Regional transport authorities rebuild worn battery packs for hire bikes and ticket machines in their own workshops. Hand welding gives uneven joints and ties up skilled staff. They need an enclosed XY gantry spot welder that joins nickel strip to 18650 cells from one side. Strip may run in any direction across a pack, and packs of many widths must be held without special fixtures.

Purchase is by open tender, so every target will be checked at acceptance. The authority's own fitters maintain the machine, and wearing parts must be ordinary trade items. It should be a mid-priced product. The workshop is indoors and dry, with weld spatter and metal dust, and the machine is moved between bays a few times a year.

The maker is a general machinery builder with cutting, machining, sheet-metal, welding, finishing and assembly departments. Its suppliers cover castings, forgings, extrusions, mouldings, electronics and motion parts.

| Need | Target or limit |
|---|---|
| Volume | 100 a year |
| Overall size, doors shut | 1,050 wide, 1,200 deep, 2,100 mm high |
| Mass | 250 kg |
| Supply | 220 V, 50 Hz, 3,200 W; air at 6 bar |
| Pack mass | 50 kg |
| Pack width and depth | 220 to 450 mm; up to 350 mm |
| Pack height | 66 mm; now and then up to 200 mm |
| Cell pitch | 19 mm |
| Travel speed | at least 800 mm/s |
| Repeatability | ±0.05 mm |
| Force on each weld tip | adjustable, 15 to 35 N |
| Tip spacing | adjustable, 6 to 8 mm |
| Nickel strip | 0.1 to 0.2 mm, proved by pull tests |
| Emergency stop | IEC 60204-1, category 1 |
| Guarding | moving and live parts out of reach while running |

---

**What the pack asks for**

A 50 kg pack is far heavier than anything that presses on it: two tips at 35 N need only 70 N. Moving the pack, or moving the tool over it, therefore sizes the drives. The tips must reach 450 by 350 mm, and their line must turn to any direction.

**Moving the table, not the beam**

A beam that travels over a fixed pack would save depth. It would also need guiding at both ends, and its thick weld leads would have to follow two long axes. I fix the beam and move the table front to back. In work, the leads then follow only the head's 500 mm across the beam, besides its short lift and turn.

The price is depth. A 440 mm table with a 500 mm stroke sweeps 940 mm. It runs from 43 mm ahead of the frame's front to 897 mm behind it, so a 950 mm deep frame holds it, and the pack comes forward for loading.

**One screw module, used twice**

A toothed belt is cheap and fast, but it stretches under a changing load. I choose a 16 mm ball screw. With a 10 mm lead, a 3,000 rpm motor gives only 500 mm/s; a 20 mm lead gives 1,000.

The 400 W servo gives 0.9 × 1.27 N m × 2π / 0.020 m = 359 N. Table and pack come to about 64 kg, so 4 m/s² takes 256 N. The same module lies flat under the table and stands on edge as the beam.

Each has two size 15 rails in an extruded aluminium channel. An angular contact pair holds the motor end, and the other end floats. A cover keeps spatter off the screw, and the carriage reaches round it with two wings.

One module alone would leave the table's right side hanging, so a separate rail carries it 298 mm away. Between the nearest carriage screws and that rail, the 8 mm plate spans 236 mm. Even if only the 110 mm wide strip between the two supports carried 500 N at its middle, it would sag about 0.42 mm, which the sprung tips absorb.

**Pressing and turning on a cell**

A rigid tip would turn every difference in cell height into a force error. Each needle has its own spring, 10 mm of travel and a thumb screw. The rate is 81,500 × 1.2⁴ / (8 × 10.3³ × 8) = 2.4 N/mm. At 4 mm of squeeze the thumb screw sets 12 to 39 N.

A 200 W servo on a 5 mm lead gives 0.9 × 0.64 × 2π / 0.005 = 724 N, far above the 78 N of both springs. The drive is therefore limited to 150 N near the pack, and a brake holds the slide.

Turning the pack would need a second fixture. Turning the two needles through 180° covers every strip direction. A stepper does it through a 3:1 belt, for up to 1.5 N m at a hollow spindle that also passes the needle sensors' leads. The body is phenolic laminate, because the two needles are opposite poles. Slotted copper chucks set the tips 5 to 9 mm apart.

**Holding packs of many widths**

Two fences locate the pack, and an air cylinder pushes it against the left one. Two 20 mm bores at 0.4 MPa give 2 × 314 × 0.4 = 251 N. Sliding 50 kg at a friction of 0.3 takes about 150 N. Slots in the pusher's base and rows of threads in the table cover widths from 190 to 530 mm.

**Taller packs**

A long motorised lift would serve a rare adjustment and add weight to the head. The press stroke is 35 mm, and the whole beam is reset by hand. Four M6 screws clamp it to the mullions. When they are slack, it hangs on two M8 rods and moves 1.25 mm per turn of their nuts. A 200 mm pack takes about 107 turns a side.

**The cabinet is the machine frame**

A welded frame would need a fixture and machining afterwards. I use 40 × 40 mm aluminium profile, sawn and bolted, with a 12 mm deck plate as the seat for table module and side rail. Windows and panels clip or screw into the same slots. Four castors rated at 100 kg roll the machine, at 75 kg each for 250 kg and a pack, and four feet level it.

**Current, cables and stopping**

A 50 Hz welder controls heat in half cycles of 10 ms, too coarse for thin strip. A 4 kHz inverter works in periods of 0.25 ms. Its transformer stands on a shelf behind the beam, to keep the 35 mm² leads short. They pass through a cable chain to clips on the head, and only slack braid reaches the needles. A small chain under the table carries air tubes and sensor leads.

The emergency stop cuts the weld pulse and brakes the axes at once. It removes their power 0.5 s later.

**Making a hundred a year**

Castings would need patterns and still be milled at every seat, so I leave them out. But 200 module channels and 200 covers a year do pay for two extrusion dies. Flat plates are laser-cut and then drilled in jigs, so their outlines stay simple. Bearing supports and carriages are milled from 6061 and located by dowels or milled seats. Steel panels are laser-cut, folded where they need flanges, and powder-coated. Motors, screws, guides, chains, switchgear and needles are bought.

**Assembly and service**

The floor plate, feet and posts go up first, then the wired backplate and inverter, then the deck with its module. Table, portal, shelf and beam follow, and the roof, ducts, panels and glazing close the cabinet. With its dowelled end cap off and the two cover screws at the motor end out, a module's cover slides out for greasing while the table or head stays on. For the beam's module, the left side window must come off too.

**Check against the brief**

- Volume: met; only the module's channel and cover need dies of their own.
- Size: missed in width as drawn. Hinges make it 925 mm wide, but the loose air hose on the left brings that to 1,071 mm and must be clipped closer. The beacon makes it 1,891 mm high. With the beam fully raised, its rods reach 1,948 mm. From the table's front position to the air regulator it is 1,053 mm deep, or 1,078 on the front buffers, still without a front door.
- Mass: not yet shown. My piece-by-piece estimate is 221 kg, to be weighed, which leaves 29 kg for the front door and its lock. The specified 200 kg is too low and must be corrected.
- Supply: to be tested. Inverter 2,000 W, servos 1,000 W, 24 V supply 150 W and fan 20 W make 3,170 W, which leaves only 30 W for the drives' losses if everything runs at full rating at once. But Z moves only while X and Y stand, so at most 2,970 W runs together and 230 W is left. If the measured losses are higher, the inverter must not charge while X and Y move, which may slow the work. The pusher needs 4 of the 6 bar.
- Pack mass: met at 4 m/s². Above about 6 m/s² a clamped pack slips.
- Pack width: met; the needles cover 500 mm across.
- Pack depth: met at 350 mm, with 428 mm from the rear fence to the table's edge, and for shallow packs from two cells deep. On the two front rows of threads the pusher's plate starts 110 mm ahead of the rear fence, so it does not touch a pack shallower than that. A third row, 90 mm behind the other two, lets the plate also stand 20 mm from the fence.
- Pack height: met. The shelf rail is the limit, 250 mm above the table's facing.
- Cell pitch: met; both axes stop anywhere.
- Speed: met, 1,000 mm/s on both axes.
- Tip force and spacing: met, 12 to 39 N by calculation and 5 to 9 mm.
- Repeatability: missed at the tips. Each guide pin has 0.1 mm of play at 17.7 mm from its rod, so the tip, 23 mm from the rod, can swing ±0.05 × 23 / 17.7 = ±0.065 mm. The pin needs a closer guide; the axes are then to be tested.
- Weld strength: to be tested.
- Emergency stop: designed as category 1, with the braking and delay given below; its timing is to be tested.
- Guarding: missed. The front is open for loading, and the doors and hatches have no locks or switches. A front door that stays locked until the axes stand and door and hatch switches are needed before acceptance. A light curtain won't do: in the table's 0.25 s stop a hand at 2 m/s covers 0.5 m, and only 1,200 − 1,078 = 122 mm of depth is left for the door. How the door opens and clears the table in that depth, its lock, and the circuit from all the switches to the safety relay have still to be worked out. The model that follows has neither this door nor the switches, and that holds up its release. The transformer's low-voltage bars would lie bare behind the hatches, so a screwed plastic cover encloses them and their lugs.
- Dust: open. The cabinet's air inlet has only a wire guard, and needs a filter to keep metal dust off the drives.
- Wearing parts: needles, guides, belt and chains are trade items. The needle springs are drawn as made parts, so a catalogue spring must be chosen.
- Price: not costed.

One more weak spot remains. The chain bends the weld leads at 60.5 / 10.6 = 5.7 diameters, so they are wearing parts. Their life isn't shown; a wider chain radius or a cable rated for this bend must be settled before release.

The emergency stop has to spare the pack. The drive's threefold peak thrust would brake a full table at about 17 m/s². A tall, heavy pack would then press near the top of the 80 mm rear fence, and a pack that was moving forward at 1 m/s would slow at only 6 m/s². It would need 1² / (2 × 6) = 0.083 m to stop and slide most of that over the table, with no fence ahead of it. The stop therefore brakes the table at only 4 m/s², which takes 1 / 4 = 0.25 s, and cuts the power after 0.5 s, to leave time for the delays of relay and drive. Leads and stop must both be tried at full load.

design.py (build123d, millimetres) builds the pieces and their assembly, and ends with product, the parts list, where each made piece names the folder of its shop programs. Its other words: bodies: what moves as one, the first standing still; joins: how the copies of a body hold; joints: a tree, each at 0 in the pose drawn; stops: copies that meet at the end of a range; loops: pins that close a linkage; couples: gears, screws, belts and cables; springs: their two ends; cables: drawn only; order: each copy with the way it comes from, and how far; show: about six seconds of the product at work; carries: the load of its use; yearly: how many are made in a year; spec: the ratings, loads, sizes and flows of such a product; drives: what moves each axis; tools: tool points with their payload. Part 1 of 6:

FILE: design.py
"""Enclosed single-sided spot welder for cell packs: Y table, X beam, Z slide and a turning two-needle head."""

import math
from collections import namedtuple
from contextlib import contextmanager
from functools import cache

from build123d import *


RIGHT, REAR, UP = Vector(1, 0, 0), Vector(0, 1, 0), Vector(0, 0, 1)
LEFT, FRONT, DOWN = -RIGHT, -REAR, -UP
SIDES = (-1, 1)

# Metric screws: ISO 261 pitch, ISO 273 hole, counterbore, and heads as (diameter, height, key)
PITCH = {3: 0.5, 4: 0.7, 5: 0.8, 6: 1, 8: 1.25, 12: 1.75}
CLEARANCE = {3: 3.4, 4: 4.5, 5: 5.5, 6: 6.6, 8: 9, 12: 13}
COUNTERBORE = {3: 6.5, 4: 8, 5: 10, 6: 11, 8: 15}
CAP_HEAD = {3: (5.5, 3, 2.5), 4: (7, 4, 3), 5: (8.5, 5, 4), 6: (10, 6, 5), 8: (13, 8, 6)}
BUTTON_HEAD = {3: (5.7, 1.65, 2), 4: (7.6, 2.2, 2.5), 5: (9.5, 2.75, 3), 6: (10.5, 3.3, 4), 8: (14, 4.4, 5)}
SUNK_HEAD = 2.24  # ISO 10642, times the thread
HEX_NUT = {4: (7, 3.2), 5: (8, 4.7), 6: (10, 5.2), 8: (13, 6.8), 12: (18, 10.8)}  # ISO 4032: across flats, height
THIN_NUT_T, SENSOR_NUT_T, SQUARE_NUT_T, STUD_L = 3, 2.5, 2.2, 6
Ring = namedtuple("Ring", "bore d t")
WASHER = {5: Ring(5.3, 10, 1), 6: Ring(6.4, 12, 1.6), 8: Ring(8.4, 16, 1.6)}  # ISO 7089
WIDE_WASHER = {4: Ring(4.3, 12, 1), 5: Ring(5.3, 15, 1), 6: Ring(6.4, 18, 1.6)}  # ISO 7093
SPRING_WASHER = Ring(8.1, 14.8, 2)  # DIN 127 B
HAMMER, HAMMER_T, HAMMER_NECK = (19, 7.8), 5, 2.2  # nuts for slot 8
LEAD_IN = 0.5
PRESS, SLIP, DOWEL_PLAY = -0.03, 0.03, 2  # reamed holes for ISO 2338 dowels; of two that lie far apart, one stands in a slot

# Frame of 40 x 40 profile, slot 8
WIDTH, DEPTH, HEIGHT = 900, 950, 1650
BAR, BAR_CORNER, CORE = 40, 3, 6.8
HALF = BAR / 2
SLOT, LIP, SLOT_ROOM, SLOT_DEPTH = 8.2, 4.5, 20.4, 12.2
STRIP_W, STRIP_T = 10, 1
FLOOR_Z, FLOOR_T, FLOOR_EAR, CAP_T = 100, 6, 50, 2
DECK_Z, DECK_T, MAT_T = 718, 12, 2  # the plate's top face
POST_Z, TOP_Z = FLOOR_Z + FLOOR_T, HEIGHT - CAP_T
POST_X, FRONT_Y, REAR_Y = WIDTH / 2 - HALF, HALF, DEPTH - HALF
MULLION_Y = 650
CROSS_Y = 520  # rail under the deck
LOW_RAIL_Z, DECK_RAIL_Z, SHELF_RAIL_Z, HEADER_Z, TOP_RAIL_Z = POST_Z + HALF, DECK_Z - DECK_T - HALF, 1080, 1355, TOP_Z - HALF
POST_L, MULLION_L = TOP_Z - POST_Z, TOP_Z - BAR - DECK_Z
CROSS_L, SIDE_L, SHORT_L = WIDTH - 2 * BAR, DEPTH - 2 * BAR, REAR_Y - MULLION_Y - BAR
KEY_HOLE = 7  # for the key of a rail's end screw, under the strip
FOOT_X, FOOT_Y, FOOT_D, FOOT_H, FOOT_PAD_T = 387, 98, 50, 137, 4
CASTOR_X, CASTOR_Y, WHEEL_D, WHEEL_W, CASTOR_TRAIL = 296, 94, 75, 25, 30  # a wheel swivels clear of its foot
CASTOR_PLATE, CASTOR_BOLTS, CASTOR_RACE, WHEEL_HUB, WHEEL_RIM = (77, 67, 2.5), (61.5, 51.5), 11.5, 32, 58
AXLE_Z, CASTOR_TURNS = WHEEL_D / 2 - FLOOR_Z, (-160, -60, 90, -120)

# Panels: pans with four flanges, as (width, height, flange, thickness)
Pan = namedtuple("Pan", "w h flange t")
SKIN, RELIEF, SHIM = 1.2, 1, Ring(6.4, 18, 1)  # a pan stands on its lower bar, and shims fill the gap at its upper screws
CABINET_Z, CABINET_H = (LOW_RAIL_Z + DECK_RAIL_Z) / 2, DECK_RAIL_Z - LOW_RAIL_Z - BAR
SIDE_PAN_Z, CONTROL_Z = CABINET_Z - SHIM.t / 2, (HEADER_Z + TOP_RAIL_Z - SHIM.t) / 2
SIDE_PAN = Pan(SIDE_L - 1, CABINET_H - SHIM.t, 30, SKIN)
CONTROL_PAN = Pan(CROSS_L - 1, TOP_RAIL_Z - HEADER_Z - BAR - SHIM.t, 30, 1.5)
DOOR_PAN = Pan(406, 513, 14, SKIN)
BACK_PAN = Pan(540, DECK_RAIL_Z - HALF - POST_Z, 30, 4)
BACKPLATE_X = 110
DOOR_X, PIVOT_X, PIVOT_Y, PIVOT_T = 204, 399, 8, 3
DOOR_SWING, HATCH_SWING, CATCH_X = 112, 183, 40
DOOR_Z = LOW_RAIL_Z + HALF + PIVOT_T + DOOR_PAN.h / 2
PULL, PULL_CUT, PULL_X, PULL_DEPTH = (40, 112), (33, 100), 48, 13
FAN_Y, FAN_Z, FAN_SIZE, FAN_T, FAN_BORE, FAN_BOLTS = 165, 548, 120, 38, 115, 105
FAN_FLANGE, FAN_HUB, GUARD_WIRE = 5, 56, 1.6
INLET_Y, INLET_Z, GROMMET_HOLE, GROMMET_BORE = 460, 176, 40, 32
SCREEN, SCREEN_CUT, SCREEN_GLASS, SCREEN_Z = (200, 148), (192, 138), (154, 88), 1528
BEZEL_T, SCREEN_CASE = 6, (191.6, 137.6, 32)
BUTTON_HOLE, BUTTON_PITCH, BUTTON_Z, SELECTOR_Z = 22.3, 70, 1413, 1480  # IEC 60947-5-1 holes
COLLAR, MUSHROOM, SWITCH_STEM, BUTTON_TRAVEL, SELECTOR_TURNS = (30, 11), (40, 36), 22, 4, (-45, 45)
SWITCH_THREAD, SWITCH_NECK, SWITCH_NUT_T, SWITCH_DEPTH = 22, 13, 6, 47
BUTTON_COLOURS = {"green": "#1fa36b", "yellow": "#e6b81e", "white": "#f2f2f0", "red": "#e8442e"}
LEGEND, LEGEND_DROP = (36, 14, 0.5), 26
BEACON_X, BEACON_Y, BEACON_H = -370, 72, 242
BEACON_D, BEACON_LENS, BEACON_STEM, BEACON_KNUCKLE, BEACON_NECK = 42, 80, 26, 42, 100
SHELF_T, SHELF_W, SHELF_D = 2, CROSS_L - 2, 312
SHELF_Z = SHELF_RAIL_Z + HALF

# Windows and hatches
PANE_T, PANE_GAP, BLOCK_REACH = 5, 1, 12
SIDE_BLOCK_Z, LOW_BLOCK_Z, HIGH_BLOCK_Z = (755, 1166, 1590), (755, 890, 1040), (1138, 1354, 1570)
HATCH_W, HATCH_H, HATCH_Z, HATCH_GAP = 234, 500, 1354, 3
HATCH_BAR, HATCH_T, HATCH_GROOVE, HATCH_PULL_X = 34, 20, 7, 55
HATCH_MAGNET, STRIKE_T = (24, 18, 22), 1.5
HINGE_L, HINGE_LEAF, HINGE_T, HINGE_RISE, HINGE_SPREAD, HINGE_BOLTS, HINGE_PIN = 47, 29, 4.5, 6.5, 162, 24, 5
DUCT_W, DUCT_H, DUCT_WALL, DUCT_SLOTS = 25, 40, 1.5, 14
POST_DUCT_L, DECK_DUCT_L, MULLION_DUCT_L, MULLION_DUCT_H = 380, 510, 255, 30
DECK_DUCT_AT, POST_DUCT_Z, MULLION_DUCT_Z = (425, 340), (960, 1372), 892

# Ball screws with their end machining and bearings (bore, outside, width)
Screw = namedtuple("Screw", "d lead length fixed floating drive nut_d nut_l flange flats pcd bolt groove clip")
LONG_SCREW = Screw(16, 20, 657, (12, 28, 8), (10, 26, 8), 10, 28, 47, 48, 40, 38, 5, 9.6, 1)  # DIN 69051 nut
SHORT_SCREW = Screw(12, 5, 198, (10, 26, 8), (8, 22, 7), 8, 24, 30, 40, 30, 32, 4, 7.6, 0.8)
NUT_FLANGE_T, BEARING_LIP, LIP_BORE, PAIR_L, SPACER_L, LOCK_NUT_T = 10, 3, 22, 16, 7, 8
JOURNAL_L, DRIVE_END_L, COUPLING_AT, COUPLING_L, MOTOR_AT = 32, 13, 33, 32, 78  # from the screw's shoulder
RETAINER, RETAINER_T, RETAINER_BOLTS = 42, 4, 31
NIP = 0.3  # outer rings stand so far out of their seat, and the retainer clamps them
END_FLOAT = 1  # room behind a floating bearing
Buffer = namedtuple("Buffer", "d length stud")
MODULE_BUFFER, Z_BUFFER = Buffer(20, 25, 6), Buffer(10, 16, 4)  # a module's pair takes the loaded table's 32 J in 9 mm
SERVO, SERVO_PILOT, SERVO_PCD, SERVO_SHAFT, SERVO_SHAFT_L, SERVO_FLANGE_T = 60, 50, 70, 14, 30, 7  # 60 mm servo flange
SERVO_L, BRAKED_SERVO_L, SERVO_PLUGS, PLUG_H, ROTOR_L = 86, 110, (12, 36), 10, 40
SERVO_TORQUE, BRAKED_SERVO_TORQUE, STEPPER_TORQUE, SERVO_RPM, SCREW_EFFICIENCY, AIR_BAR = 1.27, 0.64, 0.5, 3000, 0.9, 4  # N m, 1/min
COUPLING_D, INNER_RING, LOCK_NUT_D = 32, {8: 12.5, 10: 15.1, 12: 17.1}, {10: 18, 12: 22}

# Size 15 profile rails, ISO 12090
RAIL, RAIL_PITCH, RAIL_SINK, RAIL_WAIST = 15, 60, 5.3, 11
GUIDE_H, GUIDE_W, GUIDE_L, GUIDE_BOLTS, GUIDE_SPREAD, GUIDE_STEEL, GUIDE_GAP = 28, 34, 58.2, 26, 31, 39.2, 4.3
MODULE_RAIL_L, SIDE_RAIL_L, Z_RAIL_L = 700, 760, 180

# Screw module, for X and Y: x from the end cap toward the motor, z up from its seat
MODULE_L, MODULE_W, WALL_H, WALL_Y = 750, 135, 58, 57
END_CAP_T, MOTOR_PLATE_T = 15, 12
BASE_END = MODULE_L - MOTOR_PLATE_T
BASE_MIDDLE = (END_CAP_T + BASE_END) / 2
SEAT_Z, LEDGE_Z, TROUGH_Z, TROUGH_Y, TROUGH_STOCK, RAIL_Y, SCREW_Z = 12, 13.5, 7.5, 21, 0.5, 39, 36
BUFFER_SPOTS = [(s * 40, 53) for s in SIDES]
CREST_X, CREST_PITCH, CREST_Y, CREST_RECESS = 96, 270, 59, (8, 5)
UNDERCUT = (60, 2)
SIDE_SLOT_Z, SIDE_SLOT, SIDE_LIP = 34, 4.4, 1.8
COVER_W, COVER_LOW, COVER_TOP = 108, 70, 78
CARRIAGE_L, CARRIAGE_NECK, CARRIAGE_DECK, CARRIAGE_TOP, WING_Y, WING_X = 122, 59.5, 68.5, 82, 62, 54
KEEL_L, TUNNEL_Y, TUNNEL_TOP, TUNNEL_CORNER = 52, 22, 59, 8.5  # behind its keel the carriage runs over the bearing block
SHOULDER = MODULE_L - MOTOR_AT
BLOCK_T, BLOCK_L, BLOCK_TOP, LEAD_NOTCH = BEARING_LIP + PAIR_L - NIP, 26, SCREW_Z + RETAINER / 2, 9
BLOCK_X = SHOULDER + PAIR_L - NIP - BLOCK_L
CARRIAGE_ENDS = END_CAP_T + MODULE_BUFFER.length + CARRIAGE_L / 2, BASE_END - MODULE_BUFFER.length - CARRIAGE_L / 2  # on the buffers

# Axes
STROKE, Z_TRAVEL, R_SWING, HEIGHT_RANGE, NEEDLE_TRAVEL, PUSHER_TRAVEL = 500, 35, 90, (-5, 295), 10, 10
STROKE_START = {"x": 0, "y": -125}
OVERRUN, LIMIT_PAST, HOME_INSIDE = {"x": 12, "y": 25, "z": 3}, 1, 50  # from a stroke's end to its buffer, its limit and its home
CARRIAGE_AT = {axis: CARRIAGE_ENDS[0] + OVERRUN[axis] - start for axis, start in STROKE_START.items()}
WELD_SQUEEZE = 4  # of the needles' travel; their sensors report the touch near 2.5, and Z feeds the rest from there
TABLE_LOAD, CELL_PITCH, PACK_H = 50, 19, 66  # kg; 18650 cells in their holders
Y_MODULE_X, Y_MODULE_Y = -150, 105
X_MODULE_X, BEAM_Z = -440, 1032
BEAM_W, BEAM_H, BEAM_T, BEAM_BOLTS = 886, 142, 10, 112
BEAM_EAR, EAR_BOLTS = (40, 192), 164  # the left end, where the module covers the plate
CLAMP_STRIP, CLAMP_STRIP_SPAN = (14, 6), (-92, TOP_Z - BAR - HEIGHT_RANGE[1] - BEAM_Z)  # its top stops on the top member
JACK, JACK_L, JACK_WELL = 8, 340, (22, 12.5)  # a rod in each mullion's slot, with its nut sunk in the top member
JACK_Y = MULLION_Y - HALF + LIP + CLAMP_STRIP[1] / 2
BEAM_Y = MULLION_Y - HALF - BEAM_T  # its front face

# Table
TABLE_X, TABLE_Y, TABLE_W, TABLE_D, TABLE_T, FACING_T = -40, 302, 600, 440, 8, 2
TABLE_Z = DECK_Z + CARRIAGE_TOP + TABLE_T  # the plate's top face
Y_CARRIAGE_Y = Y_MODULE_Y + CARRIAGE_AT["y"]
SIDE_RAIL_X, SIDE_RAIL_Y = 148, 95
RAIL_STOP = (40, 16, 22)
RISER_Y, RISER_H = 360, CARRIAGE_TOP - GUIDE_H
FENCE_H, FENCE_T, FENCE_BOLT_X = 80, 12, 120
REAR_FENCE_L, REAR_FENCE_AT = 490, (-35, 516)
LEFT_FENCE_L, LEFT_FENCE_AT = 280, (-334, 360)
EYE_X, EYE_Z, EYE_WINDOW = 145, 26, (16, 36)
PUSHER_X, PUSHER_Y, PUSHER = 24, 325, (10, 150, 74)  # x of the plate's back
PUSHER_BASE, PUSHER_ROW, PUSHER_BOLT_X = (146, 160, 12), 45, (160, 205, 250)
PUSHER_SLOT = (34, 140)
NARROW_BOLT_X = (18, 90)  # with these holes under its base, the pusher clamps any pack from 190 to 535 wide
CYLINDER, CYLINDER_X, CYLINDER_BOLTS = (44, 64, 30), 12, (54, 16)
PISTON, PISTON_X, PISTON_Y, PISTON_ROD, ELBOW = (20, 6), 36, 20, 10, (16, 11)
TUBE_BIGHT_W, TUBE_BIGHT_L = 40, 80  # spare air tube under the table, for the pusher's narrowest setting

# Head, from the middle of the X carriage's face
Z_PLATE_W, Z_PLATE_T, Z_PLATE_LOW = 124, 12, -83
Z_SCREW_X, Z_SCREW_Y, Z_RAIL_X, Z_RAIL_Z, Z_BUFFER_Y = 18, -34, -25, 28, -55
Z_SHOULDER = Z_PLATE_LOW + END_CAP_T + SHORT_SCREW.length
Z_PLATE_TOP, Z_BLOCK_Z = Z_SHOULDER + MOTOR_AT - MOTOR_PLATE_T, Z_SHOULDER - BEARING_LIP
Z_BLOCK_W, Z_BLOCK_FRONT, Z_BLOCK_BOLTS, Z_MOTOR_BOLTS = 64, -62, 52, 74
SLIDE_W, SLIDE_FRONT, SLIDE_BACK, NUT_HOUSING_X = 96, -60, -Z_PLATE_T - GUIDE_H, -3
SLIDE_TOP = Z_BLOCK_Z - Z_BUFFER.length - OVERRUN["z"]
SLIDE_Z = SLIDE_TOP - CARRIAGE_L / 2
Z_COVER = Pan(70, 68, 50, 1)
R_Y, HOUSING_LOW, HOUSING_TOP, HOUSING_W, HOUSING_FOOT, HOUSING_BOLTS = -110, 24, 62, 42, (76, 12), (60, 18)
SPINDLE_BEARING, SPINDLE_D, SPINDLE_BORE, SPINDLE_FLANGE, SPINDLE_PCD, SPINDLE_PILOT = (12, 28, 8), 16, 6, (33, 6), 25, (12, 2)
SLEEVE_L = HOUSING_TOP - HOUSING_LOW - BEARING_LIP - PAIR_L + NIP
PULLEY_Z, PULLEY_L, PULLEY_HUB_L, PULLEY_RIM, PULLEY_BORE, BIG_HUB, SMALL_HUB = 78, 20.2, 7.5, 1.2, 10, 33, 14
BELT_PITCH, BELT_TEETH, BELT_W, BELT_CENTRES, BELT_PLAY, BIG_TEETH, SMALL_TEETH = 3, 75, 9, 48.7, 4, 60, 20  # HTD 3M
STEPPER, STEPPER_L, STEPPER_BOLTS, STEPPER_PILOT, STEPPER_PLATE_T = 42.3, 68, 31, 22, 4  # NEMA 17
STEPPER_SHAFT, STEPPER_SHAFT_L, FLAT, FLAT_L, BELT_LAND, BELT_BACK = 5, 24, 0.5, 6, 0.38, 0.8
FLAT_SENSOR, SENSOR_L, SENSOR_GAP, NEEDLE_GAP = (23, 12, 7.5), 30, 1, 0.7
SENSOR_EYE = 7.5  # a flat sensor's face, ahead of its screw
Z_FLAG, Z_FLAG_Z = (10, 40, 16), 16  # steel, on the slide's left side; its end passes both Z sensors
Z_FLAG_X, Z_FLAG_Y = -(SLIDE_W + Z_FLAG[0]) / 2, -Z_PLATE_T - FLAT_SENSOR[2] - SENSOR_GAP - Z_FLAG[1] / 2
FLAG_TURNS, R_STOP_TURN = (82, -142), -30  # from the R sensor: the flags meet the stop screw 8 degrees past each end
BODY, BODY_Y, BODY_TOP = (86, 48, 50), -6, -29
BODY_LOW = BODY_TOP - BODY[2]
ROD_X, ROD_D, BUSH, BUSH_LEDGE = 26, 8, (8, 15, 17), 2  # LM8S ball bushes in H7 seats
KEEPER_X = 38  # a screwed washer laps each lower bush's rim, and has room in the holder's keyway
GUIDE_PIN_D, GUIDE_PIN_L, GUIDE_PIN_X, GUIDE_PIN_Y = 6, 35, 13, -12
COLLAR_Z = BODY_LOW + 2 * BUSH[2] + BUSH_LEDGE  # the washer on a rod's top rests here
SPRING_D, SPRING_WIRE, SPRING_COILS, SPRING_FREE, SPRING_FITTED, SPRING_SEAT_T, SPIGOT_D = 11.5, 1.2, 8, 38, 32, 3, 8.5
BARREL_D, BARREL_H, BARREL_BORE, BARREL_ROOF, BARREL_THREAD, BARREL_THREAD_L, BARREL_RELIEF = 18, 33, 12.5, 6, 16, 8, 0.75
THUMB_SCREW_L, THUMB_HEAD = 20, (16, 5)
HOLDER_T, HOLDER_X, HOLDER_Y, HOLDER_CORNER, KEYWAY, BRAID_AT = 11, (8, 34), (-50, 12), 3, (14.05, 1.5), (21, -40)
HOLDER_Z, HOLDER_WEB = BODY_LOW - NEEDLE_TRAVEL - HOLDER_T / 2, HOLDER_T - 2 * KEYWAY[1]
NEEDLE_SENSOR_Z = HOLDER_Z - HOLDER_T / 2 + GUIDE_PIN_L + 3  # the guide pin rises past its face
CHUCK_X, CHUCK_W, CHUCK_T, CHUCK_SLIT, CHUCK_BOLT_X, CHUCK_CLAMP_X, CHUCK_PLAY = (1, 20.5), 14, 10, 1, 14, 7.2, 2
CHUCK_SLOT_X, MICA_T = 13.5, 0.4  # the tips can be set 5 to 9 apart; mica on each chuck keeps the poles apart
NEEDLE_X, NEEDLE_D, NEEDLE_L, NEEDLE_TIP, NEEDLE_CONE, TIP_Z = 3, 3, 40, 1.5, 4, -130

# Weld leads: clipped to an arm on the Z plate and to a terminal on the head body; only a slack braid reaches each holder
LUG_L, LUG_T, LUG_TUBE, LUG_REACH, CRIMP_L = 28, 2.4, 10.6, 13.5, 20
FERRULE, BRAID_ROPES, ROPE_D = (26, 18, 4), 5, 3
LEAD_TERMINAL, TERMINAL_Y, TERMINAL_OFFSET = Pan(26, 58, 80, 4), -18, 4  # its bolts lie so far right of its middle
TERMINAL_LUG_Z, TERMINAL_CLIP_Z = 22, 72
Clip = namedtuple("Clip", "bore width reach screw rise")
LEAD_CLIP, CORD_CLIP, CLIP_T = Clip(10, 10, 11, 4, 7), Clip(9.5, 14, 14, 6, 7), 2
ARM_X, ARM_W, ARM_T, ARM_REACH, ARM_HEAD, ARM_LEADS_X, LEAD_PITCH = -45, 34, 6, 130, (54, 20), -55, 15

# Cable chains, and the coil of spare cable at the X motor
COIL_AT, COIL_R, COIL_PLUG_AT, COIL_PLUG = (352, 568, 952), 30, (297, 553, 955), (10, 8, 22)
Chain = namedtuple("Chain", "pitch h w wall links r bend foot")
X_CHAIN = Chain(45, 36, 60, 5, 11, 60.5, 45, 0)
Y_CHAIN = Chain(27, 20, 30, 4, 15, 29, 58, MAT_T)  # under the table
Y_CHAIN_X, Y_CHAIN_FIXED, Y_CHAIN_MOVING, CHAIN_CLIP = 195, 565, 425, 50  # its end pins, and a clip behind each
TRAY, TRAY_X = Pan(66, 304, 11, 1.5), 84
TRAY_Z = BEAM_Z + MODULE_W / 2
CHAIN_X, CHAIN_Y, CHAIN_Z = -18, BEAM_Y - SIDE_SLOT_Z, TRAY_Z + TRAY.t + X_CHAIN.h / 2  # the X chain's fixed pin
HEAD_X, HEAD_Y = X_MODULE_X + CARRIAGE_AT["x"], BEAM_Y - CARRIAGE_TOP
CHAIN_TOW = 39  # the moving pin, right of the head's middle
BRACKET_W, BRACKET_T, BRACKET_LEGS = 50, 3, (80, 50)
BRACKET_Z = CHAIN_Z + 2 * X_CHAIN.r - X_CHAIN.h / 2 - BEAM_Z

# Electrics
INVERTER, INVERTER_AT = (180, 350, 330), (-280, 330)
TRANSFORMER, TRANSFORMER_AT = (130, 170, 160), (-290, 815)
TERMINAL_COVER, TERMINAL_COVER_WALL, TERMINAL_COVER_LOW, TERMINAL_COVER_TAB, LEAD_SLOT = (84, 54, 86), 2, 4, 20, 11.6  # width, depth, top
CORD_D, CORD_CLAMP_AT = 10, (-383, 330)
FLOOR_EARTH_AT, EARTH_Z, EARTH_D, STUD_FLANGE_T, RING_LUG_T, RING_LUG_L = (240, 380), 260, 3.5, 1, 0.8, 20
BEAM_EARTH_AT, TOOTHED_WASHER_T = (384, -50), 0.7
SERVICE_LOOP = 130  # the leads arch so high over the shelf, as slack for the beam's height
RISER_HOLE_AT, DUCT_HOLE_AT, CONDUIT_AT = (-382, 720), (375, 640), (-382, 860)
CONDUIT, CONDUIT_Z = (28, 32, 580), 680  # bore, outside and length, IEC 61386
SHELF_GROMMET_BORE = 30  # it grips the conduit, which the deck's grommet only guides
DRIVE_AT, STEP_DRIVE_AT, CONTROLLER_AT = [(-230, 165), (-170, 165), (-110, 165)], (-20, 165), (150, 165)
SUPPLY_AT, BOARD_AT, VALVE_AT = (-170, -60), (10, -60), (160, -60)
REGULATOR_AT = (-300, 400)  # outside, on the rear panel
DIN_AT, DIN_L, BACK_DUCT_AT, EARTH_AT = (0, -195), 460, (-40, 35), (215, -135)
BOARD, BOARD_BOLTS, BOARD_LIFT = (80, 60, 1.6), (72, 52), 10
BOARD_PLUGS = {"trigger": (-20, -24), "pulse": (0, -24), "supply": (20, -24), "left needle": (-10, 23), "right needle": (10, 23), "touch": (30, 10)}
DRIVE, STEP_DRIVE, CONTROLLER, SUPPLY = (40, 150, 130), (34, 96, 76), (160, 110, 45), (159, 97, 30)
DRIVE_PLUGS = {"mains": (-9, 45), "motor": (-9, -45), "signal": (9, 45), "stop": (9, 0), "encoder": (9, -45)}
VALVE, VALVE_COIL, REGULATOR, DIN = (70, 27, 18), 45, (40, 40, 50), (35, 7.5)
DIN_UNITS = {  # places along the rail, width, height, depth
    "Circuit breaker": ([-190], 36, 80, 75), "Control breaker": ([-160], 18, 80, 75), "Contactor": ([-122, -72], 45, 78, 86),
    "Branch breaker": ([-34, -14], 18, 80, 75), "Terminal block": ([36], 70, 60, 48), "Safety relay": ([86], 22.5, 99, 114),
    "Brake relay": ([109], 16, 78, 66), "Fuse block": ([145], 48, 60, 56), "Earth block": ([190], 30, 60, 48),
}

# A hole enters at "at" and runs along "way"; threads stand at their major diameter.
Bore = namedtuple("Bore", "kind d depth at way through screw pitch sink cone", defaults=(True, 0, 0, 0, False))


def tapped(m, depth, way, points, through=False, pitch=None):
    return [Bore("tap", m, depth, Vector(p), way, through, m, pitch or PITCH[m]) for p in points]


def clearance(m, depth, way, points, sink=0, cone=False):
    return [Bore("drill", CLEARANCE[m], depth, Vector(p), way, True, m, 0, sink, cone) for p in points]


def drilled(d, depth, way, points, screw=0):
    return [Bore("drill", d, depth, Vector(p), way, True, screw) for p in points]


def reamed(d, depth, way, points, through=True):
    return [Bore("ream", d, depth, Vector(p), way, through) for p in points]


def bored(d, depth, way, points, through=False):
    return [Bore("bore", d, depth, Vector(p), way, through) for p in points]


def corners(a, b=None, about=(0, 0)):
    return [(about[0] + i * a / 2, about[1] + j * (b or a) / 2) for i in SIDES for j in SIDES]


def on_circle(pcd, about=(0, 0)):
    return corners(pcd * math.cos(math.radians(45)), about=about)


def level(points, z):
    return [(x, y, z) for x, y in points]


def rail_holes(length):
    count = int((length - 12) // RAIL_PITCH) + 1
    return [(k - (count - 1) / 2) * RAIL_PITCH for k in range(count)]


def rail_bolts(length):
    return clearance(4, RAIL, DOWN, [(x, 0, RAIL) for x in rail_holes(length)], sink=RAIL_SINK)


def nut_bolts(screw):
    return clearance(screw.bolt, NUT_FLANGE_T, DOWN, level(on_circle(screw.pcd), NUT_FLANGE_T))


def from_behind(holes):
    """The same holes, entered at their other ends."""
    return [h._replace(at=h.at + h.way * h.depth, way=-h.way) for h in holes]


def core_threads(length):
    return tapped(8, 20, UP, [(0, 0, 0)]) + tapped(8, 20, DOWN, [(0, 0, length)])


def key_holes(across, along=()):
    return drilled(KEY_HOLE, BAR, RIGHT, [(-HALF, 0, z) for z in across]) + drilled(KEY_HOLE, BAR, REAR, [(0, -HALF, z) for z in along])


def flange_holes(pan, xs):
    return [h for s in SIDES for h in clearance(6, pan.t, REAR * s, [(x, s * (pan.h / 2 - pan.t), -HALF) for x in xs])]


def duct_holes(length):
    return clearance(6, DUCT_WALL, DOWN, [(s * (length / 2 - 50), 0, DUCT_WALL) for s in SIDES])


def clip_bolt(clip):
    return clearance(clip.screw, CLIP_T, DOWN, [(0, 0, CLIP_T)])


def chain_bolts(chain):
    m, floor, spots = {X_CHAIN: (4, 3.5, [(19, 0), (31, 0)]), Y_CHAIN: (3, 3, [(15, s * 5.5) for s in SIDES])}[chain]
    return clearance(m, floor + chain.foot, DOWN, level(spots, floor - chain.h / 2), cone=True)


def fence_dowels(length):
    return reamed(5 + SLIP, 8, UP, [(s * (length / 2 - 40), 0, 0) for s in SIDES], False)


def sensor_spots(axis):
    """The near limit and the home, clear of each other's field, see the nut's steel flange; the far limit sees the keel's end."""
    start = CARRIAGE_AT[axis] + STROKE_START[axis] - CARRIAGE_L / 2 + SENSOR_EYE
    return [(start - NUT_FLANGE_T - LIMIT_PAST, -7), (start - NUT_FLANGE_T + HOME_INSIDE, 7), (start + KEEL_L + STROKE + LIMIT_PAST, 14)]


# Holes of the frame
RING_Z = [z - POST_Z for z in (LOW_RAIL_Z, DECK_RAIL_Z, TOP_RAIL_Z)]
FRONT_POST_HOLES = key_holes(RING_Z + [HEADER_Z - POST_Z], RING_Z) + tapped(8, 16, UP, [(0, 0, 0)])
REAR_POST_HOLES = key_holes(*2 * [RING_Z + [SHELF_RAIL_Z - POST_Z]]) + tapped(8, 16, UP, [(0, 0, 0)])
HEIGHT_STOP = reamed(6 + PRESS, BAR, REAR, [(0, -HALF, BEAM_Z + CLAMP_STRIP_SPAN[0] + HEIGHT_RANGE[0] - 3 - DECK_Z)])
MULLION_HOLES = key_holes(*2 * [[SHELF_RAIL_Z - DECK_Z]]) + core_threads(MULLION_L) + HEIGHT_STOP
JACK_SEAT = drilled(*JACK_WELL, REAR, [(0, -HALF, JACK_Y - BAR)])
TOP_MEMBER_HOLES = key_holes([], [MULLION_Y - BAR]) + clearance(JACK, BAR, FRONT, [(0, HALF, JACK_Y - BAR)]) + core_threads(SIDE_L)
MULLION_BOLT = clearance(8, BAR, FRONT, [(0, HALF, MULLION_Y - BAR)], sink=12.5)
DECK_RAIL_HOLES = key_holes([CROSS_Y - BAR]) + MULLION_BOLT + core_threads(SIDE_L)
HATCH_RAIL_L = HATCH_W - 2 * HATCH_BAR
HATCH_RAIL_HOLES = tapped(5, 16, UP, [(0, 0, 0)]) + tapped(5, 16, DOWN, [(0, 0, HATCH_RAIL_L)])
STILE_BOLTS = clearance(5, HATCH_BAR, RIGHT, [(-HATCH_BAR / 2, 0, z) for z in (HATCH_BAR / 2, HATCH_H - HATCH_BAR / 2)], sink=12.5)
HINGE_STILE_HOLES = STILE_BOLTS + tapped(6, 9, FRONT, [(0, HATCH_T / 2, HATCH_H / 2 + a + b) for a, b in corners(2 * HINGE_SPREAD, HINGE_BOLTS)])
LEAF_BOLTS = {s: clearance(6, HINGE_T, FRONT, [(s * HALF, HINGE_T, k * HINGE_BOLTS / 2) for k in SIDES], cone=True) for s in SIDES}
MULLION_STRIPS = {  # from, to: the hinges part the strip
    "Lower": (DECK_Z, HATCH_Z - HINGE_SPREAD - HINGE_L / 2 - 0.5),
    "Middle": (HATCH_Z - HINGE_SPREAD + HINGE_L / 2 + 0.5, HATCH_Z + HINGE_SPREAD - HINGE_L / 2 - 0.5),
    "Upper": (HATCH_Z + HINGE_SPREAD + HINGE_L / 2 + 0.5, TOP_Z - BAR),
}

# Window openings (from, to, low, high) and their panel blocks: heights at each upright, places along the top
Window = namedtuple("Window", "a b low high at_a at_b at_top")
SIDE_WINDOW = Window(BAR, MULLION_Y - HALF, DECK_Z, TOP_Z - BAR, SIDE_BLOCK_Z, SIDE_BLOCK_Z[:1], (335, 610))
QUARTER_WINDOW = Window(MULLION_Y + HALF, DEPTH - BAR, DECK_Z, SHELF_RAIL_Z - HALF, LOW_BLOCK_Z, LOW_BLOCK_Z, (790,))
LOW_WINDOW = Window(-CROSS_L / 2, CROSS_L / 2, DECK_Z, SHELF_RAIL_Z - HALF, LOW_BLOCK_Z[::2], LOW_BLOCK_Z[::2], (0,))
HIGH_WINDOW = Window(-CROSS_L / 2, CROSS_L / 2, SHELF_Z, TOP_Z - BAR, HIGH_BLOCK_Z, HIGH_BLOCK_Z, ())
REAR_COVER = Window(-CROSS_L / 2, CROSS_L / 2, LOW_RAIL_Z + HALF, DECK_RAIL_Z - HALF, *2 * [(186, 406, 626)], (0,))

# Holes of the module
HOLD_DOWNS = [(x, s * 52) for x in (60, 270, 480, 690) for s in SIDES]
MODULE_DOWELS, END_DOWELS = [(90, 52), (660, 52)], [(s * 52, LEDGE_Z / 2) for s in SIDES]
END_BOLTS, COVER_BOLTS = [(s * WING_Y, z) for s in SIDES for z in (8, 50)], [(s * 48, 73.5) for s in SIDES]
BLOCK_SPOTS = corners(14, 18, (BLOCK_L / 2, 0))
BEARING_BLOCK_BOLTS = clearance(5, TROUGH_Z - UNDERCUT[1], UP, [(BLOCK_X + x, y, UNDERCUT[1]) for x, y in BLOCK_SPOTS], cone=True)
CREST_HOLES = bored(*CREST_RECESS, DOWN, [(CREST_X + k * CREST_PITCH, s * CREST_Y, WALL_H) for s in SIDES for k in range(3)])
BASE_TOP_HOLES = (
    tapped(4, SEAT_Z, DOWN, [(BASE_MIDDLE + x, s * RAIL_Y, SEAT_Z) for s in SIDES for x in rail_holes(MODULE_RAIL_L)], True)
    + tapped(3, TROUGH_Z - UNDERCUT[1], DOWN, level(sensor_spots("x") + sensor_spots("y"), TROUGH_Z), True)
)
SENSOR_EXIT = (732.5, 19)
BASE_DOWELS = [reamed(4 + PRESS, 11, way, [(x, *p) for p in END_DOWELS], False) for x, way in ((END_CAP_T, RIGHT), (BASE_END, LEFT))]
BASE_JIG_HOLES = (
    BEARING_BLOCK_BOLTS + BASE_DOWELS[0] + BASE_DOWELS[1]
    + tapped(5, LEDGE_Z, UP, level(HOLD_DOWNS, 0), True)
    + reamed(5 + SLIP, LEDGE_Z, UP, level(MODULE_DOWELS[:1], 0))
    + drilled(7, MODULE_W / 2 - WALL_Y, REAR, [(SENSOR_EXIT[0], -MODULE_W / 2, SENSOR_EXIT[1])])
    + tapped(4, 14, RIGHT, [(END_CAP_T, *p) for p in END_BOLTS])
    + tapped(4, 14, LEFT, [(BASE_END, *p) for p in END_BOLTS])
)
COVER_HOLES = tapped(3, 10, RIGHT, [(END_CAP_T, *p) for p in COVER_BOLTS]) + tapped(3, 10, LEFT, [(BASE_END, *p) for p in COVER_BOLTS])
END_CAP_BOLTS = clearance(4, END_CAP_T, RIGHT, [(0, *p) for p in END_BOLTS], sink=4.5)
END_CAP_COVER_BOLTS = clearance(3, END_CAP_T, RIGHT, [(0, *p) for p in COVER_BOLTS], sink=3.5)
END_CAP_HOLES = (
    END_CAP_BOLTS + END_CAP_COVER_BOLTS
    + bored(LONG_SCREW.floating[1], LONG_SCREW.floating[2] + END_FLOAT, LEFT, [(END_CAP_T, 0, SCREW_Z)])
    + bored(20, 12, LEFT, [(END_CAP_T, 0, SCREW_Z)])
    + tapped(MODULE_BUFFER.stud, 8, LEFT, [(END_CAP_T, *p) for p in BUFFER_SPOTS])
    + reamed(4 + SLIP, 8, LEFT, [(END_CAP_T, *p) for p in END_DOWELS], False)
)
MOTOR_PLATE_BOLTS = clearance(4, MOTOR_PLATE_T, LEFT, [(MOTOR_PLATE_T, *p) for p in END_BOLTS], sink=4.5)
MOTOR_PLATE_COVER_BOLTS = clearance(3, MOTOR_PLATE_T, LEFT, [(MOTOR_PLATE_T, *p) for p in COVER_BOLTS], sink=3.5)
MOTOR_PLATE_HOLES = (
    MOTOR_PLATE_BOLTS + MOTOR_PLATE_COVER_BOLTS
    + bored(SERVO_PILOT, MOTOR_PLATE_T, LEFT, [(MOTOR_PLATE_T, 0, SCREW_Z)], True)
    + tapped(5, MOTOR_PLATE_T, LEFT, [(MOTOR_PLATE_T, *p) for p in on_circle(SERVO_PCD, (0, SCREW_Z))], True)
    + tapped(MODULE_BUFFER.stud, MOTOR_PLATE_T, LEFT, [(MOTOR_PLATE_T, *p) for p in BUFFER_SPOTS], True)
    + reamed(4 + SLIP, MOTOR_PLATE_T, LEFT, [(MOTOR_PLATE_T, *p) for p in END_DOWELS])
)
BEARING_BLOCK_HOLES = (
    tapped(5, 12, UP, level(BLOCK_SPOTS, TROUGH_Z))
    + drilled(LIP_BORE, BLOCK_L, LEFT, [(BLOCK_L, 0, SCREW_Z)])
    + bored(LONG_SCREW.fixed[1], PAIR_L - NIP, LEFT, [(BLOCK_L, 0, SCREW_Z)])
    + tapped(4, 10, LEFT, [(BLOCK_L, *p) for p in corners(RETAINER_BOLTS, about=(0, SCREW_Z))])
)
GUIDE_PAIR = [p for s in SIDES for p in corners(GUIDE_BOLTS, about=(s * GUIDE_SPREAD, 0))]
WING_BOLTS, WING_DOWELS = corners(2 * WING_X, 2 * WING_Y), [(0, s * WING_Y) for s in SIDES]
CARRIAGE_BOLTS = clearance(4, CARRIAGE_DECK - SEAT_Z - GUIDE_H, DOWN, [(x, y + s * RAIL_Y, CARRIAGE_DECK) for s in SIDES for x, y in GUIDE_PAIR], sink=7.5)
CARRIAGE_HOLES = (
    CARRIAGE_BOLTS
    + tapped(5, 12, DOWN, level(WING_BOLTS, CARRIAGE_TOP))
    + reamed(5 + PRESS, 12, DOWN, level(WING_DOWELS, CARRIAGE_TOP), False)
    + drilled(LONG_SCREW.d + 3, KEEL_L, RIGHT, [(-CARRIAGE_L / 2, 0, SCREW_Z)])
    + bored(LONG_SCREW.nut_d, LONG_SCREW.nut_l + 1, RIGHT, [(-CARRIAGE_L / 2, 0, SCREW_Z)])
    + tapped(5, 12, RIGHT, [(-CARRIAGE_L / 2, *p) for p in on_circle(LONG_SCREW.pcd, (0, SCREW_Z))])
)
RETAINER_HOLES = clearance(4, RETAINER_T, DOWN, level(corners(RETAINER_BOLTS), RETAINER_T))
SERVO_BOLTS = clearance(5, SERVO_FLANGE_T, DOWN, level(on_circle(SERVO_PCD), SERVO_FLANGE_T))
COUPLING_BOLTS = clearance(3, 16, LEFT, [(16, 11, z) for z in (5.5, COUPLING_L - 5.5)], sink=12)
COUPLING_THREADS = tapped(3, 13, LEFT, [(-0.75, 11, h.at.Z) for h in COUPLING_BOLTS], True)
GUIDE_THREADS = tapped(4, 5, DOWN, level(corners(GUIDE_BOLTS), GUIDE_H))
FLAT_SENSOR_BOLT = clearance(3, FLAT_SENSOR[2], DOWN, [(0, 0, FLAT_SENSOR[2])], sink=4)

# Holes of the plates
FOOT_SPOTS = corners(2 * FOOT_X, DEPTH - 2 * FOOT_Y, (0, DEPTH / 2))
CASTOR_SPOTS = corners(2 * CASTOR_X, DEPTH - 2 * CASTOR_Y, (0, DEPTH / 2))
POST_SPOTS = corners(2 * POST_X, DEPTH - BAR, (0, DEPTH / 2))
INVERTER_BOLTS = clearance(6, 2, DOWN, level(corners(140, INVERTER[1] + 30), 2))
TRANSFORMER_BOLTS = clearance(6, 3, DOWN, level(corners(100, TRANSFORMER[1] - 20), 3))
BACKPLATE_BOLTS = flange_holes(BACK_PAN, (-220, 220))
FLOOR_POST_BOLTS = clearance(8, FLOOR_T, UP, level(POST_SPOTS, 0))
FLOOR_CASTOR_BOLTS = clearance(8, FLOOR_T, DOWN, level([p for c in CASTOR_SPOTS for p in corners(*CASTOR_BOLTS, c)], FLOOR_T))
FLOOR_THREADS = tapped(
    6, FLOOR_T, DOWN,
    level(corners(140, INVERTER[1] + 30, INVERTER_AT) + [CORD_CLAMP_AT, FLOOR_EARTH_AT] + [(BACKPLATE_X + h.at.X, CROSS_Y) for h in BACKPLATE_BOLTS[:2]], FLOOR_T), True,
)
DECK_BOLTS = clearance(6, DECK_T, DOWN, level([(x, y) for x in (-300, 300) for y in (FRONT_Y, CROSS_Y, REAR_Y)] + corners(2 * POST_X, 600, (0, 500)), DECK_T), cone=True)
DECK_MODULE_BOLTS = clearance(5, DECK_T, UP, [(Y_MODULE_X - y, Y_MODULE_Y + x, 0) for x, y in HOLD_DOWNS])
DECK_DOWELS = reamed(5 + PRESS, DECK_T, DOWN, [(Y_MODULE_X - y, Y_MODULE_Y + x, DECK_T) for x, y in MODULE_DOWELS])
DECK_CLIP_THREAD = tapped(4, DECK_T, DOWN, [(Y_CHAIN_X + LEAD_CLIP.reach, Y_CHAIN_FIXED + CHAIN_CLIP, DECK_T)], True)
DECK_HOLES = (
    DECK_BOLTS + DECK_MODULE_BOLTS + DECK_DOWELS
    + clearance(8, DECK_T, DOWN, [(s * POST_X, MULLION_Y, DECK_T) for s in SIDES])
    + tapped(4, DECK_T, DOWN, [(SIDE_RAIL_X, SIDE_RAIL_Y + SIDE_RAIL_L / 2 + y, DECK_T) for y in rail_holes(SIDE_RAIL_L)], True)
    + tapped(6, DECK_T, DOWN, [(SIDE_RAIL_X, SIDE_RAIL_Y - RAIL_STOP[1] / 2, DECK_T)], True)
    + tapped(6, DECK_T, DOWN, [(DECK_DUCT_AT[0], DECK_DUCT_AT[1] + h.at.X, DECK_T) for h in duct_holes(DECK_DUCT_L)], True)
    + tapped(3, DECK_T, DOWN, [(Y_CHAIN_X + h.at.Y, Y_CHAIN_FIXED + Y_CHAIN.pitch - h.at.X, DECK_T) for h in chain_bolts(Y_CHAIN)], True)
    + DECK_CLIP_THREAD
)
BEAM_CLAMP_BOLTS = clearance(6, BEAM_T, DOWN, level(corners(2 * POST_X, EAR_BOLTS)[:2] + corners(2 * POST_X, BEAM_BOLTS)[2:], BEAM_T))
CLAMP_STRIP_HOLES = tapped(6, CLAMP_STRIP[1], DOWN, [(s * span / 2, 0, 0) for s in SIDES for span in (BEAM_BOLTS, EAR_BOLTS)], True)
BEAM_MODULE_BOLTS = clearance(5, BEAM_T, UP, [(X_MODULE_X + x, y, 0) for x, y in HOLD_DOWNS], cone=True)
BEAM_DOWELS = reamed(5 + PRESS, BEAM_T, DOWN, [(X_MODULE_X + x, y, BEAM_T) for x, y in MODULE_DOWELS])
BEAM_HOLES = BEAM_CLAMP_BOLTS + BEAM_MODULE_BOLTS + BEAM_DOWELS + tapped(6, BEAM_T, DOWN, [(*BEAM_EARTH_AT, BEAM_T)], True)
ROOF_BOLTS = clearance(6, SKIN, DOWN, level(corners(500, DEPTH - BAR, (0, DEPTH / 2)) + corners(2 * POST_X, 500, (0, DEPTH / 2)), SKIN))
BEACON_FOOT = clearance(4, 4, UP, [(0, s * 22, 0) for s in SIDES])
BEACON_BOLTS = clearance(4, SKIN, UP, [h.at + (BEACON_X, BEACON_Y) for h in BEACON_FOOT])
BLOCK_THREAD = tapped(5, 12, FRONT, [(0, HALF - PANE_T, BLOCK_REACH)])
GUARD_BOLTS = clearance(4, GUARD_WIRE, DOWN, level(corners(FAN_BOLTS), GUARD_WIRE))
FAN_THREADS = [h for way, z in ((UP, 0), (DOWN, FAN_T)) for h in tapped(4, FAN_FLANGE, way, level(corners(FAN_BOLTS), z), True)]
SHELF_BOLTS = clearance(6, SHELF_T, DOWN, [(x, y, SHELF_T) for x in (-360, 0, 360) for y in (MULLION_Y, REAR_Y)])
PANEL_BOLTS = {pan: flange_holes(pan, (-300, 300)) for pan in (SIDE_PAN, CONTROL_PAN)}
PIVOT_BOLT = clearance(6, PIVOT_T, DOWN, [(-24, FRONT_Y - PIVOT_Y, PIVOT_T / 2)])
PIVOT_HOLE = reamed(4 + PRESS, PIVOT_T, DOWN, [(0, 0, PIVOT_T / 2)])
CATCH_BOLT = clearance(6, 20, DOWN, [(0, 0, 20)])
CLIP_SPOTS, CLIP_Z = corners(SCREEN_CASE[0], 90), (-20, -10)
CLIP_THREAD = tapped(4, 10, UP, [(0, 6, CLIP_Z[0])], True)
BUTTON_SPOTS = [(k * BUTTON_PITCH, BUTTON_Z - CONTROL_Z) for k in range(-2, 3)]
SELECTOR_SPOTS = [(s * 2 * BUTTON_PITCH, SELECTOR_Z - CONTROL_Z) for s in SIDES]
FAN_SPOT, INLET_SPOT = (DEPTH / 2 - FAN_Y, FAN_Z - SIDE_PAN_Z), (DEPTH / 2 - INLET_Y, INLET_Z - SIDE_PAN_Z)

# Holes of the table and what it carries
FENCES = {REAR_FENCE_L: Plane(REAR_FENCE_AT, RIGHT, UP), LEFT_FENCE_L: Plane(LEFT_FENCE_AT, REAR, UP)}
FENCE_BOLTS = clearance(4, FENCE_H, DOWN, [(s * FENCE_BOLT_X, 0, FENCE_H) for s in SIDES], sink=50)
EYE_THREADS = tapped(3, 5.5, FRONT, [(s * EYE_X + k * 14, FENCE_T / 2, EYE_Z) for s in SIDES for k in SIDES])
EYE_BOLTS = clearance(3, 3, FRONT, [(s * 14, 3, 0) for s in SIDES])
RISER_BOLTS = clearance(4, RISER_H, DOWN, level(GUIDE_PAIR, RISER_H), sink=23)

RISER_HOLES = RISER_BOLTS + tapped(5, 12, DOWN, [(s * GUIDE_SPREAD, 0, RISER_H) for s in SIDES])
RAIL_STOP_HOLES = clearance(6, RAIL_STOP[2], DOWN, [(0, 0, RAIL_STOP[2])])
TABLE_BOLTS = clearance(5, TABLE_T, DOWN, [(Y_MODULE_X + y, Y_CARRIAGE_Y + x, 0) for x, y in WING_BOLTS] + [(SIDE_RAIL_X, RISER_Y + s * GUIDE_SPREAD, 0) for s in SIDES], cone=True)
TABLE_FENCE_THREADS = tapped(4, TABLE_T, DOWN, [fence.from_local_coords((h.at.X, 0)) for fence in FENCES.values() for h in FENCE_BOLTS], True)
TABLE_FENCE_DOWELS = reamed(5 + PRESS, TABLE_T, DOWN, [fence.from_local_coords(h.at) for length, fence in FENCES.items() for h in fence_dowels(length)])
TABLE_CLIP_THREAD = tapped(4, TABLE_T, DOWN, [(Y_CHAIN_X + LEAD_CLIP.reach, Y_CHAIN_MOVING + CHAIN_CLIP, 0)], True)
PUSHER_SPOTS, NARROW_SPOTS = ([(x, PUSHER_Y + s * PUSHER_ROW) for x in xs for s in SIDES] for xs in (PUSHER_BOLT_X, NARROW_BOLT_X))
SHALLOW_SPOTS = [(x, PUSHER_Y + 3 * PUSHER_ROW) for x in PUSHER_BOLT_X + NARROW_BOLT_X]  # a third row, for packs from two cells deep
TABLE_HOLES = (
    TABLE_BOLTS + TABLE_FENCE_THREADS + TABLE_FENCE_DOWELS + TABLE_CLIP_THREAD
    + reamed(5 + SLIP, TABLE_T, DOWN, [(Y_MODULE_X + y, Y_CARRIAGE_Y + x, 0) for x, y in WING_DOWELS])
    + tapped(6, TABLE_T, DOWN, level(PUSHER_SPOTS + NARROW_SPOTS + SHALLOW_SPOTS, 0), True)
    + tapped(3, TABLE_T, DOWN, [(Y_CHAIN_X + h.at.Y, Y_CHAIN_MOVING + h.at.X, 0) for h in chain_bolts(Y_CHAIN)], True)
)
CYLINDER_FEET = clearance(4, CYLINDER[2], DOWN, level(corners(24, 24, (CYLINDER_X + CYLINDER[0] / 2, 0)), CYLINDER[2]), sink=5)
PUSHER_BASE_HOLES = tapped(4, PUSHER_BASE[2], DOWN, [(h.at.X, h.at.Y, 0) for h in CYLINDER_FEET], True)
CYLINDER_THREADS = tapped(5, 8, RIGHT, [(0, *p) for p in corners(*CYLINDER_BOLTS, (0, CYLINDER[2] / 2))], True)
CYLINDER_PORTS = tapped(5, 5, DOWN, [(CYLINDER_X + x, -24, CYLINDER[2]) for x in (10, 34)], True)
PUSHER_HOLES = clearance(5, PUSHER[0], RIGHT, [h.at + LEFT * PUSHER[0] for h in CYLINDER_THREADS], sink=5.5)

# Holes of the head
Z_BLOCK_XS = [Z_SCREW_X + s * Z_BLOCK_BOLTS / 2 for s in SIDES]
Z_FOOT_MID, Z_BLOCK_MID, HOUSING_MID = Z_PLATE_LOW + END_CAP_T / 2, Z_BLOCK_Z + BLOCK_T / 2, (HOUSING_LOW + HOUSING_TOP) / 2
Z_SENSOR_ZS = [Z_FLAG_Z + s * (Z_FLAG[2] / 2 + LIMIT_PAST) + end + SENSOR_EYE for s, end in zip(SIDES, (-Z_TRAVEL, 0))]  # the upper is also the home
R_SENSOR_R = 20
Z_FLAG_BOLTS = clearance(3, Z_FLAG[0], RIGHT, [(Z_FLAG_X - Z_FLAG[0] / 2, y, Z_FLAG_Z) for y in (SLIDE_FRONT + 5, SLIDE_BACK - 5)])
ARM_BOLTS = clearance(5, ARM_T, DOWN, [(ARM_X + s * 9, -Z_PLATE_T / 2, ARM_T) for s in SIDES], cone=True)
ARM_THREADS = tapped(4, ARM_T, DOWN, [(ARM_LEADS_X + s * (LEAD_PITCH / 2 + LEAD_CLIP.reach), ARM_HEAD[1] / 2 - ARM_REACH, ARM_T) for s in SIDES], True)
BRACKET_X = CHAIN_TOW - 25
BRACKET_BOLTS = clearance(5, BRACKET_T, FRONT, [(s * 15, BRACKET_T, -35) for s in SIDES])
BRACKET_CHAIN_BOLTS = clearance(4, BRACKET_T, DOWN, [(CHAIN_TOW - h.at.X - BRACKET_X, CHAIN_Y - HEAD_Y, 0) for h in chain_bolts(X_CHAIN)])
TRAY_BOLT_X = [CHAIN_X - X_CHAIN.pitch + h.at.X for h in chain_bolts(X_CHAIN)] + [229]
Z_PLATE_BOLTS = clearance(5, Z_PLATE_T, REAR, [(x, -Z_PLATE_T, z) for x, z in WING_BOLTS], sink=6)
Z_FOOT_BOLTS = clearance(5, Z_PLATE_T, FRONT, [(x, 0, Z_FOOT_MID) for x in (Z_SCREW_X - 20, Z_SCREW_X + 20)], sink=6)
Z_BEARING_BOLTS = clearance(5, Z_PLATE_T, FRONT, [(x, 0, Z_BLOCK_MID) for x in Z_BLOCK_XS], sink=6)
Z_MOTOR_PLATE_BOLTS = clearance(5, MOTOR_PLATE_T, DOWN, [(Z_SCREW_X + s * Z_MOTOR_BOLTS / 2, -Z_PLATE_T / 2, MOTOR_PLATE_T) for s in SIDES])
Z_DOWEL_XS = [Z_SCREW_X + s * 9 for s in SIDES]
Z_SUPPORT_DOWELS = [reamed(4 + PRESS, Z_PLATE_T, FRONT, [(x, 0, z) for x in Z_DOWEL_XS]) for z in (Z_BLOCK_MID, Z_FOOT_MID)]
Z_MOTOR_DOWELS = reamed(4 + PRESS, 10, DOWN, [(Z_SCREW_X + s * 16, -Z_PLATE_T / 2, Z_PLATE_TOP) for s in SIDES], False)
Z_RAIL_DOWELS = reamed(4 + PRESS, Z_PLATE_T, REAR, [(Z_RAIL_X - RAIL / 2 - 2, -Z_PLATE_T, Z_RAIL_Z + s * RAIL_PITCH) for s in SIDES])  # the rail lies against them
Z_PLATE_HOLES = (
    Z_PLATE_BOLTS + Z_FOOT_BOLTS + Z_BEARING_BOLTS + Z_SUPPORT_DOWELS[0] + Z_SUPPORT_DOWELS[1] + Z_MOTOR_DOWELS + Z_RAIL_DOWELS
    + tapped(3, 7, REAR, [(Z_FLAG_X, -Z_PLATE_T, z) for z in Z_SENSOR_ZS])
    + reamed(5 + SLIP, Z_PLATE_T, REAR, [(x, -Z_PLATE_T, z) for x, z in WING_DOWELS])
    + tapped(4, Z_PLATE_T, REAR, [(Z_RAIL_X, -Z_PLATE_T, Z_RAIL_Z + z) for z in rail_holes(Z_RAIL_L)], True)
    + tapped(5, Z_PLATE_T, REAR, [(BRACKET_X + h.at.X, -Z_PLATE_T, BRACKET_Z + h.at.Z) for h in BRACKET_BOLTS], True)
    + tapped(5, 15, DOWN, [(h.at.X, h.at.Y, Z_PLATE_TOP) for h in Z_MOTOR_PLATE_BOLTS + ARM_BOLTS])
)
Z_AXIS = (Z_SCREW_X, Z_SCREW_Y)
Z_FOOT_HOLES = (
    bored(SHORT_SCREW.floating[1], SHORT_SCREW.floating[2] + END_FLOAT, DOWN, [(*Z_AXIS, END_CAP_T)])
    + bored(17, 11, DOWN, [(*Z_AXIS, END_CAP_T)])
    + tapped(4, 8, DOWN, [(Z_SCREW_X, Z_BUFFER_Y, END_CAP_T)])
    + tapped(5, 11, FRONT, [(h.at.X, -Z_PLATE_T, END_CAP_T / 2) for h in Z_FOOT_BOLTS])
    + reamed(4 + SLIP, 6.5, FRONT, [(x, -Z_PLATE_T, END_CAP_T / 2) for x in Z_DOWEL_XS], False)
)
Z_BLOCK_HOLES = (
    drilled(LIP_BORE, BLOCK_T, DOWN, [(*Z_AXIS, BLOCK_T)])
    + bored(SHORT_SCREW.fixed[1], PAIR_L - NIP, DOWN, [(*Z_AXIS, BLOCK_T)])
    + tapped(4, 10, DOWN, level(corners(RETAINER_BOLTS, about=Z_AXIS), BLOCK_T))
    + reamed(4 + SLIP, 6.5, FRONT, [(x, -Z_PLATE_T, BLOCK_T / 2) for x in Z_DOWEL_XS], False)
    + tapped(4, 8, UP, [(Z_SCREW_X, Z_BUFFER_Y, 0)])
    + tapped(5, 11, FRONT, [(x, -Z_PLATE_T, BLOCK_T / 2) for x in Z_BLOCK_XS])
    + tapped(4, 8, REAR, [(x, Z_BLOCK_FRONT, BLOCK_T / 2) for x in Z_BLOCK_XS])
)
Z_MOTOR_PLATE_HOLES = (
    Z_MOTOR_PLATE_BOLTS
    + bored(SERVO_PILOT, MOTOR_PLATE_T, DOWN, [(*Z_AXIS, MOTOR_PLATE_T)], True)
    + tapped(5, MOTOR_PLATE_T, DOWN, level(on_circle(SERVO_PCD, Z_AXIS), MOTOR_PLATE_T), True)
    + reamed(4 + SLIP, MOTOR_PLATE_T, DOWN, [(h.at.X, h.at.Y, MOTOR_PLATE_T) for h in Z_MOTOR_DOWELS])
)
Z_COVER_BOLTS = clearance(4, Z_COVER.t, DOWN, [(s * Z_BLOCK_BOLTS / 2, (BLOCK_T - Z_COVER.h) / 2, 0) for s in SIDES])
SLIDE_BOLTS = clearance(4, SLIDE_BACK - SLIDE_FRONT, REAR, [(Z_RAIL_X + x, SLIDE_FRONT, SLIDE_Z + z) for z, x in GUIDE_PAIR], sink=8)
HOUSING_SPOTS, HOUSING_DOWELS = corners(*HOUSING_BOLTS, (0, HOUSING_MID)), [(s * HOUSING_BOLTS[0] / 2, HOUSING_MID) for s in SIDES]
STEPPER_PLATE_BOLTS = clearance(5, STEPPER_PLATE_T, DOWN, level([(-42, -47), (-28.5, -54)], STEPPER_PLATE_T))
R_SENSOR_THREAD = tapped(5, STEPPER_PLATE_T, DOWN, [(-R_SENSOR_R, R_Y, STEPPER_PLATE_T)], True, 0.5)
R_STOP_THREAD = tapped(4, STEPPER_PLATE_T, DOWN, [LEFT.rotate(Axis.Z, R_STOP_TURN) * R_SENSOR_R + (0, R_Y, STEPPER_PLATE_T)], True)
SLIDE_DOWELS = reamed(4 + PRESS, 8, REAR, [(x, SLIDE_FRONT, z) for x, z in HOUSING_DOWELS], False)
SLIDE_HOLES = (
    SLIDE_BOLTS + SLIDE_DOWELS
    + tapped(5, 10, REAR, [(x, SLIDE_FRONT, z) for x, z in HOUSING_SPOTS])
    + drilled(SHORT_SCREW.d + 3, CARRIAGE_L, DOWN, [(*Z_AXIS, SLIDE_TOP)])
    + bored(SHORT_SCREW.nut_d, SHORT_SCREW.nut_l + 1, DOWN, [(*Z_AXIS, SLIDE_TOP)])
    + tapped(4, 11, DOWN, level(on_circle(SHORT_SCREW.pcd, Z_AXIS), SLIDE_TOP))
    + tapped(5, 10, DOWN, [(h.at.X, h.at.Y, SLIDE_TOP) for h in STEPPER_PLATE_BOLTS])
    + tapped(3, 8, RIGHT, [(-SLIDE_W / 2, h.at.Y, h.at.Z) for h in Z_FLAG_BOLTS])
)
HOUSING_FOOT_BOLTS = clearance(5, HOUSING_FOOT[1], REAR, [(x, SLIDE_FRONT - HOUSING_FOOT[1] - R_Y, z) for x, z in HOUSING_SPOTS])
